**Background**

Electricians and machine builders lead round, unarmoured cables through the walls of control boxes, motors and switches. They need a cable gland that closes the hole around the cable against dust and water. They want one article on the shelf for all their common cable sizes.

**Goals**

- Take any round cable from 4.5 to 12 mm, and be matched to it by hand without cutting tools.
- Reach IP65 on the cable and at the wall. A flat gasket, sold separately, may be used at the wall.
- Need no more than 4 N m from a fitter with common open spanners, and withstand that torque both at the wall and in closing on the cable.
- Hold its setting on a vibrating motor without an added locking part.
- Let a worn seal be replaced from outside, with the gland still in the wall.

**Constraints**

- Entry: steel conduit thread PG13.5 to DIN 40430 (20.4 mm major diameter, 1.411 mm pitch, 80 degree flanks), 6.5 mm long to DIN 46320.
- Walls: either a tapped hole, countersunk 90 degrees to the thread's major diameter, or a plain hole of 20.6 to 20.9 mm in sheet of 1 to 2 mm, with a standard locknut.
- Room outside the wall: a 28 mm circle, and 20 mm of height with the gasket and a fitted cable.
- Service from -25 to +100 °C, indoors and outdoors.
- In an earthed metal enclosure, the gland's body must be electrically continuous with the wall.
- The cable is clamped elsewhere; the gland has no strain-relief rating.
- Volume: 200,000 a year.
- The maker is a fittings factory with die casting, presses, plastic and rubber moulding, bar and chucking lathes, milling and plating, and with regular suppliers of forgings, springs, extrusions and sintered parts.

# The design

**What 4 N m does to a seal**

The seal has to be squeezed onto the cable by a thread, so the spanner torque sets every load. I use the PG13.5 thread again for this, since it is already cut and gauged for the entry. With friction of 0.15, the thread resists with an arm of 2.2 mm and a sliding tip with 1.3 mm. The thrust is 4,000 / 3.5 = 1,140 N.

The lead angle is 1.3 degrees (1.411 over a 62 mm mean circumference). The friction angle is above 8 degrees, so the thread locks itself and the rubber keeps its flanks loaded.

**Screw inside or nut outside**

A cap nut over the barrel is the familiar alternative. Around a 19.2 mm seal chamber it needs 1 mm of barrel wall, 0.7 mm of thread depth and 1 mm of nut wall on each side, or 24.6 mm. The next common spanner width is 27, which is 31.2 mm across its corners. Turned down to the 28 mm circle, its flats would lose half their width.

A hollow pressure screw inside the barrel fits. The barrel is 21.8 mm across and the collar 22 mm across flats, with its corners turned to 24.7 mm.

**One ring for 4.5 to 12 mm**

A plain ring with a 12.5 mm bore would have to close on a 4.5 mm cable. Rubber keeps its volume, so a 6 mm ring must shrink to about 3.5 mm (6 × 158 / 274 mm²) before it even touches. Separate rings for each range would seal, but break the single article.

I choose four concentric sleeves joined by thin webs. The fitter tears out sleeves to open a bore of 5, 7.5, 10 or 12.5 mm, so the cable never has more than 2.5 mm of play. The outer band is 6 mm high. The three inner sleeves are 7 mm high and reach into the washers' bores, where they brace each other when a thin cable is pulled.

The ring is EPDM, which suits weather and -25 to +100 °C. It swells in mineral oil, so this gland is not for oily places.

A whole ring could be replaced only with the cable disconnected inside and drawn out. A knife slit therefore runs through one side, from bore to rim, and the ring goes on and off over the connected cable. A 5 mm cable in the smallest bore strains it most. The slit must open 5 mm there, which bends the far half by 5 / 8.5 = 0.6 rad and stretches its bore side by about 0.6 × 3.5 / 7.9 = 27%. EPDM stretches by well over 100% before it tears.

**Keeping the rubber from twisting**

If the screw pressed on the rubber directly, with friction near 0.6, the tip's arm would rise from 1.3 to 5.2 mm. The same torque would then give about 540 N and wring the ring. A loose steel washer lets the tip slip.

A second, identical washer lies under the ring and narrows the body's opening from 15 to 13 mm, so the band is backed almost to its bore. Both are DC01 steel, 18.9 by 13 by 0.61 mm, zinc plated. The 13 mm bore passes the 12 mm cable and is the narrowest metal opening.

Even pressure on the washer centres on a diameter of 16.1 mm. The screw's 17 mm bore therefore narrows to 16 mm at the tip, to put metal under that load. A 1 mm long cone leads the cable past the change.

**Travel, thread and height**

Finger-tight, the screw nips the ring by 0.7 mm, and 2.5 mm remain before the head meets the barrel. I estimate that a thick cable is tight after 0.3 mm of that and a thin one after 1.8 mm. About two turns are engaged when the tip first touches.

The barrel's thread runs 0.7 mm past the tip's lowest position, so the part thread on the screw's lead does not jam. This puts thread beside the upper part of the ring and leaves 2.7 mm of the band on plain bore, which shuts the leak path along the thread.

A plain nose on the screw could keep the whole band on plain bore. It would lift the finger-tight height from 16.5 to 19.1 mm, which leaves under 1 mm for a gasket, so I accept the shorter band.

**Metal for the body and screw**

Earth continuity rules out polyamide. Die-cast zinc creeps at 100 °C under a load that never lets go, and the inner thread would still need cutting. Steel cuts more slowly and rusts wherever a spanner breaks its coating. Free-cutting brass C360, nickel plated, suits both pieces.

The barrel is thinnest over its thread, at 0.7 mm. In tension it carries 1,140 N / 46 mm² = 25 MPa. If the rubber pressed like a fluid at 1,140 / 148 = 7.7 MPa, the hoop stress there would be 7.7 × 10.2 / 0.7 = 112 MPa. Drawn brass yields at roughly 200 MPa or more.

**Seating in thin sheet**

The entry thread needs a relief under the collar. A square relief 19 mm across would let the body float 0.95 mm sideways in a 20.9 mm hole, while the collar's flats overlap that hole by only 0.55 mm. The hole would show.

The relief therefore rises to the seat in a 90 degree cone that ends at 20.4 mm. Float falls to 0.25 mm, and 0.3 mm of seat remains at the worst flat. In a tapped hole the cone lies in the countersink.

**Making 200,000 a year**

- **Body:** turned from drawn 22 mm hexagon bar. Barrel, bores and inner thread come first; after parting off, a second collet holds it for the entry end. The flats are the bar's own. The shape gives the entry thread a run-out, and the barrel must be gripped lightly.
- **Pressure screw:** turned complete from 20 mm hexagon bar. The bar's flats take 0.2 mm off the 20.4 mm thread crests in six places. Bar of 22 mm would leave full crests but use 21% more brass, and the load does not need them.
- **Washers:** 400,000 a year, pierced and blanked from coil in a compound die. The rim is nearly five times as wide as it is thick, which suits punching.
- **Ring:** compression moulded, 25 to a cure. Its grooves open along the pull and taper from 0.45 to 0.2 mm. The tool parts at the end faces, so no flash lies on a sealing band. A blade then slits each ring through on one side.

Only bar, strip and rubber compound are bought. Locknut and gasket are sold separately.

**Assembly**

Everything enters from the screw's end: inner washer, ring, outer washer, then the screw, run in finger-tight. To replace a ring, with the body still in the wall and the cable connected, the fitter slides the screw and the outer washer back along the cable, hooks the ring out and opens it at its slit. The new ring goes on over the cable in the same way.

**Check against the brief**

- **Cables of 4.5 to 12 mm, fitted by hand:** met for fit, with bores of 5 to 12.5 mm. Tear force is to be tested.
- **IP65:** to be tested on every bore, with the slit ring and the wall gasket.
- **4 N m, common spanners:** widths are 22 and 20 mm. Strength in closing is met for barrel and screw: 112 MPa in the barrel and 20 MPa in the screw's shank at the thread's root (1,140 N / 57 mm²), against roughly 200 MPa. It is not shown for the outer washer, which sees about 140 MPa where it overhangs the screw's tip by 1.5 mm (6 × 7.7 × 1.5² / 2 / 0.61²), and DC01 can yield from 140 MPa. A closer plate calculation must show a margin before release, or the strip must be thicker or harder. Sealing within this torque is to be tested.
- **Mounting torque:** to be tested. The entry spigot hangs on a 1.15 mm neck beside the chamber's corner. I estimate a peak near 170 MPa at 4 N m. The closing thrust also passes through this neck and adds 16 MPa on average (1,140 N / 71 mm²), without the bending it causes there. The combined peak must be worked out against the yield of roughly 200 MPa, and the neck thickened if it comes near; then both loads are to be tested together.
- **Holding its setting:** the thread is self-locking; vibration is to be tested.
- **Seal replaced from outside:** met. The gland stays in the wall, the ring comes out at the screw's end, and its slit lets it off and on over the connected cable. The slit is a possible leak path, so the ring must hold IP65 with it. The screw is not captive and can be dropped.
- **Entry thread and walls:** met without a gasket, with 0.3 mm of seat at the worst flat. A gasket lifts the cone partly or wholly out of 1 mm sheet, so centring with one is to be tested. In 2 mm sheet, a 1.5 mm gasket leaves the locknut only about 1.5 turns of full thread, whose grip is to be tested too.
- **28 mm circle:** met, 24.7 mm.
- **20 mm height:** met, 16.5 mm finger-tight, leaving 3.5 mm for a gasket.
- **-25 to +100 °C:** EPDM covers the range; its loss of grip after long heat is to be tested. Outdoors, the outer washer lies on the weather side of the seal. The life of its zinc is not shown; if a corrosion test fails, the washer must be stainless.
- **Earth continuity:** a metal path through the thread to the tapped wall or the locknut, and through the collar where no gasket is used; its resistance is to be tested.

One trade-off and one open fault remain. Thin cables are held by friction only, at an estimated 25 N or so when tightened to 2 N m. The last stop does not protect an overtightened ring: on a thin cable the ring can roll from its seat before the head lands, and the head then bears only near its six corners. The fitter must stop on rising torque, but the brief wants 4 N m withstood in closing. The torque at which the ring rolls must therefore be found on thin cables; if it is below 4 N m, the head must land sooner or the ring be better held.

design.py (build123d, millimetres) builds the pieces and their assembly, and ends with product, the parts list, where each made piece names the folder of its shop programs. Its other words: bodies: what moves as one, the first standing still; joints: a tree, each at 0 in the pose drawn; stops: copies that meet at the end of a range; followers: pushed along until they touch; springs: their two ends; order: each copy with the way it comes from, and how far; show: about six seconds of the product at work; stands: false if it is held, hung or bolted down; mounted: what a wall, door or bench holds; comes_out: pulls right out; yearly: how many are made in a year; spec: the ratings, loads, sizes and flows of such a product; tools: tool points with their payload.

FILE: design.py
"""Cable gland PG13.5, stuffing-box type to DIN 46320 form C4, for cables of 4.5 to 12 mm."""
from math import radians, tan

from build123d import *


# Steel conduit thread PG13.5 to DIN 40430, at the entry and on the pressure screw
THREAD_D, PITCH, FLANK_ANGLE = 20.4, 1.411, 80
ROOT_D = 19  # a male thread's root and relief, just under the basic 19.06
THREAD_DEPTH = (THREAD_D - ROOT_D) / 2
RELIEF_W = 1.1

# Both turned pieces
CROWN_ANGLE = 20

# Body, with z = 0 on the face that seats on the enclosure
ENTRY_L = 6.5  # DIN 46320
ENTRY_LEAD = 0.8
COLLAR_AF, COLLAR_D, COLLAR_T = 22, 24.7, 3
BARREL_D, BARREL_TOP = 21.8, 11.5
RIM_OUTER_EDGE, RIM_INNER_EDGE = 0.3, 0.1
BODY_BORE, BORE_CHAMFER = 15, 0.5
CHAMBER_D = 19.2

# Pressure screw, with z = 0 under its head
HEAD_AF, HEAD_D, HEAD_FACE_D, HEAD_T = 20, 22.5, 19.8, 2.5
SCREW_BORE, MOUTH_R = 17, 0.6
TRAVEL = 2.5  # from finger-tight to the barrel; a thick cable is tight after 0.3 of it, a thin one after 1.8
SHANK_L, SHANK_LEAD = 6.5, 0.5
TIP_BORE, TIP_LAND, TAPER_L = 16, 0.5, 1  # the narrowed tip covers the washer's rim
BARREL_THREAD_L = SHANK_L + 0.7  # clears the screw's lead when it is home; below, the ring seals on a plain bore

# Pressure washer
WASHER_D, WASHER_BORE, WASHER_T = 18.9, 13, 0.61

# Cut-out sealing ring
RING_D, RING_H = 18.9, 6
SLEEVE_H = 7  # long sleeves brace each other and don't fold out when a thin cable is pulled
NIP = 0.7  # squeeze of the ring with the screw finger-tight
RING_BORE, CUT_OUT_BORES = 5, (7.5, 10, 12.5)
GROOVE_MOUTH, GROOVE_FLOOR, WEB = 0.45, 0.2, 0.8
SLIT_W = 0.1  # a knife's cut, drawn slightly open; it takes out no rubber

# The stack, from the screw's head down to the body's shoulder
HEAD_Z = BARREL_TOP + TRAVEL
WASHER_Z = HEAD_Z - SHANK_L - WASHER_T
RING_Z = WASHER_Z - (RING_H - NIP)
SHOULDER_Z = RING_Z - WASHER_T


def crown(outer_d, inner_d):
    """How far the cone on a hexagon falls from inner_d to outer_d."""
    return (outer_d - inner_d) / 2 * tan(radians(CROWN_ANGLE))


def spigot(length, lead):
    """Outline (r, z) of a male thread, from its chamfered tip into the relief under the shoulder at z = 0."""
    return [(ROOT_D / 2, -length), (THREAD_D / 2, lead - length),
            (THREAD_D / 2, -RELIEF_W - THREAD_DEPTH), (ROOT_D / 2, -RELIEF_W)]


def make_body():
    with BuildPart() as body:
        # Entry thread, collar and barrel. The relief rises to the seat in a 90 degree cone, which centres
        # the gland in thin sheet and lies in the countersink of a tapped hole
        with BuildSketch(Plane.XZ):
            Polygon((0, -ENTRY_L), *spigot(ENTRY_L, ENTRY_LEAD),
                    (ROOT_D / 2, -THREAD_DEPTH), (THREAD_D / 2, 0), (COLLAR_D / 2, 0),
                    (COLLAR_D / 2, COLLAR_T - crown(COLLAR_D, BARREL_D)), (BARREL_D / 2, COLLAR_T),
                    (BARREL_D / 2, BARREL_TOP), (0, BARREL_TOP), align=None)
        revolve(axis=Axis.Z)
        # Flats for a 22 mm spanner, DIN 475
        with BuildSketch():
            RegularPolygon(COLLAR_AF / 2, 6, major_radius=False)
        extrude(amount=BARREL_TOP, both=True, mode=Mode.INTERSECT)
        # Cable bore, seal chamber and the thread for the pressure screw
        with Locations((0, 0, BARREL_TOP)):
            CounterBoreHole(BODY_BORE / 2, CHAMBER_D / 2, BARREL_TOP - SHOULDER_Z)
            Hole(THREAD_D / 2, BARREL_THREAD_L)
        chamfer(body.faces().sort_by(Axis.Z)[-1].outer_wire().edges(), RIM_OUTER_EDGE)
        chamfer(body.faces().sort_by(Axis.Z)[-1].inner_wires()[0].edges(), RIM_INNER_EDGE)
        chamfer(body.faces().sort_by(Axis.Z)[0].inner_wires()[0].edges(), BORE_CHAMFER)
    return body.part


def make_pressure_screw():
    with BuildPart() as screw:
        # Threaded shank, head and cable bore. A cone leads the cable into the narrowed tip, which backs
        # the washer where the rubber loads it
        with BuildSketch(Plane.XZ):
            Polygon(*spigot(SHANK_L, SHANK_LEAD), (ROOT_D / 2, 0), (HEAD_D / 2, 0),
                    (HEAD_D / 2, HEAD_T - crown(HEAD_D, HEAD_FACE_D)), (HEAD_FACE_D / 2, HEAD_T),
                    (SCREW_BORE / 2, HEAD_T), (SCREW_BORE / 2, TIP_LAND + TAPER_L - SHANK_L),
                    (TIP_BORE / 2, TIP_LAND - SHANK_L), (TIP_BORE / 2, -SHANK_L), align=None)
        revolve(axis=Axis.Z)
        # Flats for a 20 mm spanner, DIN 475; being the bar's own, they also graze the thread's crests
        with BuildSketch():
            RegularPolygon(HEAD_AF / 2, 6, major_radius=False)
        extrude(amount=SHANK_L, both=True, mode=Mode.INTERSECT)
        # The mouth is rounded to spare the sheath
        fillet(screw.faces().sort_by(Axis.Z)[-1].inner_wires()[0].edges(), MOUTH_R)
    return screw.part


def make_pressure_washer():
    with BuildPart() as washer:
        with BuildSketch():
            Circle(WASHER_D / 2)
            Circle(WASHER_BORE / 2, mode=Mode.SUBTRACT)
        extrude(amount=WASHER_T)
    return washer.part


def make_sealing_ring():
    with BuildPart() as ring:
        with BuildSketch():
            Circle(RING_D / 2)
        extrude(amount=RING_H / 2, both=True)
        # The sleeves reach into the washers' bores
        with BuildSketch():
            Circle((CUT_OUT_BORES[-1] - GROOVE_FLOOR) / 2)
        extrude(amount=SLEEVE_H / 2, both=True)
        Hole(RING_BORE / 2)
        # Grooves from both faces leave webs, at which the fitter tears out sleeves
        with BuildSketch(Plane.XZ):
            with Locations([((bore - GROOVE_FLOOR) / 2, 0) for bore in CUT_OUT_BORES]):
                Polygon((-GROOVE_FLOOR / 2, WEB / 2), (GROOVE_FLOOR / 2, WEB / 2),
                        (GROOVE_MOUTH / 2, SLEEVE_H / 2), (-GROOVE_MOUTH / 2, SLEEVE_H / 2), align=None)
            mirror(about=Plane.XZ)
        revolve(axis=Axis.Z, mode=Mode.SUBTRACT)
        # A slit through one side lets the ring on and off over a connected cable
        with Locations((RING_D / 2, 0, 0)):
            Box(RING_D, SLIT_W, 2 * SLEEVE_H, mode=Mode.SUBTRACT)
    return ring.part


AXIS_Z = COLLAR_AF / 2
SCREW_TURN = 2

if __name__ == "__main__":
    lying = Pos(0, 0, AXIS_Z) * Rot(0, -90, 0) * Rot(0, 0, 30)
    washer = make_pressure_washer()
    assembly = Compound(children=[
        lying * make_body(),  # Body-1
        lying * Pos(0, 0, SHOULDER_Z) * washer,  # Pressure washer-1
        lying * Pos(0, 0, (RING_Z + WASHER_Z) / 2) * make_sealing_ring(),  # Sealing ring-1
        lying * Pos(0, 0, WASHER_Z) * washer,  # Pressure washer-2
        lying * Pos(0, 0, HEAD_Z) * Rot(0, 0, SCREW_TURN) * make_pressure_screw(),  # Pressure screw-1
    ])

PG = {"d": THREAD_D, "pitch": PITCH}
ON_AXIS = {"at": [0, 0, AXIS_Z], "axis": [1, 0, 0]}
SCREW_OUT, SCREW_HOME = -360 * (SHANK_L - TRAVEL) / PITCH, 360 * TRAVEL / PITCH
product = {
    "name": "Cable gland PG13.5, nickel-plated brass",
    "yearly": 200000,
    "pieces": {
        "Body": {"folder": "body", "material": "brass C360", "finish": "nickel", "threads": [
            {"male": True, **PG, "from": [0, 0, -ENTRY_L], "to": [0, 0, -RELIEF_W]},
            {"male": False, **PG, "from": [0, 0, BARREL_TOP], "to": [0, 0, BARREL_TOP - BARREL_THREAD_L]}]},
        "Pressure screw": {"folder": "pressure_screw", "material": "brass C360", "finish": "nickel", "threads": [
            {"male": True, **PG, "from": [0, 0, -SHANK_L], "to": [0, 0, -RELIEF_W]}]},
        "Pressure washer": {"folder": "pressure_washer", "material": "steel DC01", "finish": "zinc steel"},
        "Sealing ring": {"folder": "sealing_ring", "material": "rubber EPDM", "finish": "black rubber"},  # for -25 to +100 C
    },
    "bodies": {"body": ["Body-1", "Pressure washer-1", "Sealing ring-1"],
               "screw": ["Pressure screw-1"], "outer washer": ["Pressure washer-2"]},
    "joints": [
        {"name": "tighten", "type": "screw", "on": "body", "moves": "screw", **ON_AXIS, "pitch": PITCH,
         "range": [SCREW_OUT, SCREW_HOME], "comes_out": True},
        # The washer is also free to turn, and lifts out once the screw is off
        {"name": "squeeze", "type": "slide", "on": "body", "moves": "outer washer", **ON_AXIS, "range": [0, TRAVEL]},
    ],
    # The last stop only: the fitter ends on rising torque, before the head meets the barrel
    "stops": [{"joint": "tighten", "at": SCREW_HOME, "between": ["Pressure screw-1", "Body-1"]}],
    # The ring is the spring that keeps the washer on the screw's tip; it also bulges in onto the cable
    "followers": [{"joint": "squeeze", "between": ["Pressure washer-2", "Pressure screw-1"], "toward": -1}],
    "springs": [{"copy": "Sealing ring-1", "from": ["body", [-RING_Z, 0, AXIS_Z]],
                 "to": ["outer washer", [-WASHER_Z, 0, AXIS_Z]]}],
    "order": [{"put": ["Body-1"]},
              *[{"put": [copy], "from": [-1, 0, 0], "travel": 15}
                for copy in ("Pressure washer-1", "Sealing ring-1", "Pressure washer-2", "Pressure screw-1")]],
    "show": [{"move": {"tighten": -600}, "seconds": 1.5}, {"move": {"tighten": 270}, "seconds": 3},
             {"move": {"tighten": 0}, "seconds": 1.5}],
    "stands": False, "mounted": ["Body-1"],
    # IP65 holds when tightened on a cable, with a separately sold gasket under the collar
    "spec": {"mates": [["Body-1", "gland PG13.5"]], "ip": 65, "watts_lost": 0, "grams": 25,
             "swap": {"pull": [-1, 0, 0], "grip": "Pressure screw-1", "release": "tighten", "live": False, "tools": True},
             "loads": [{"joint": "tighten", "newton_metres": 4}]},
}
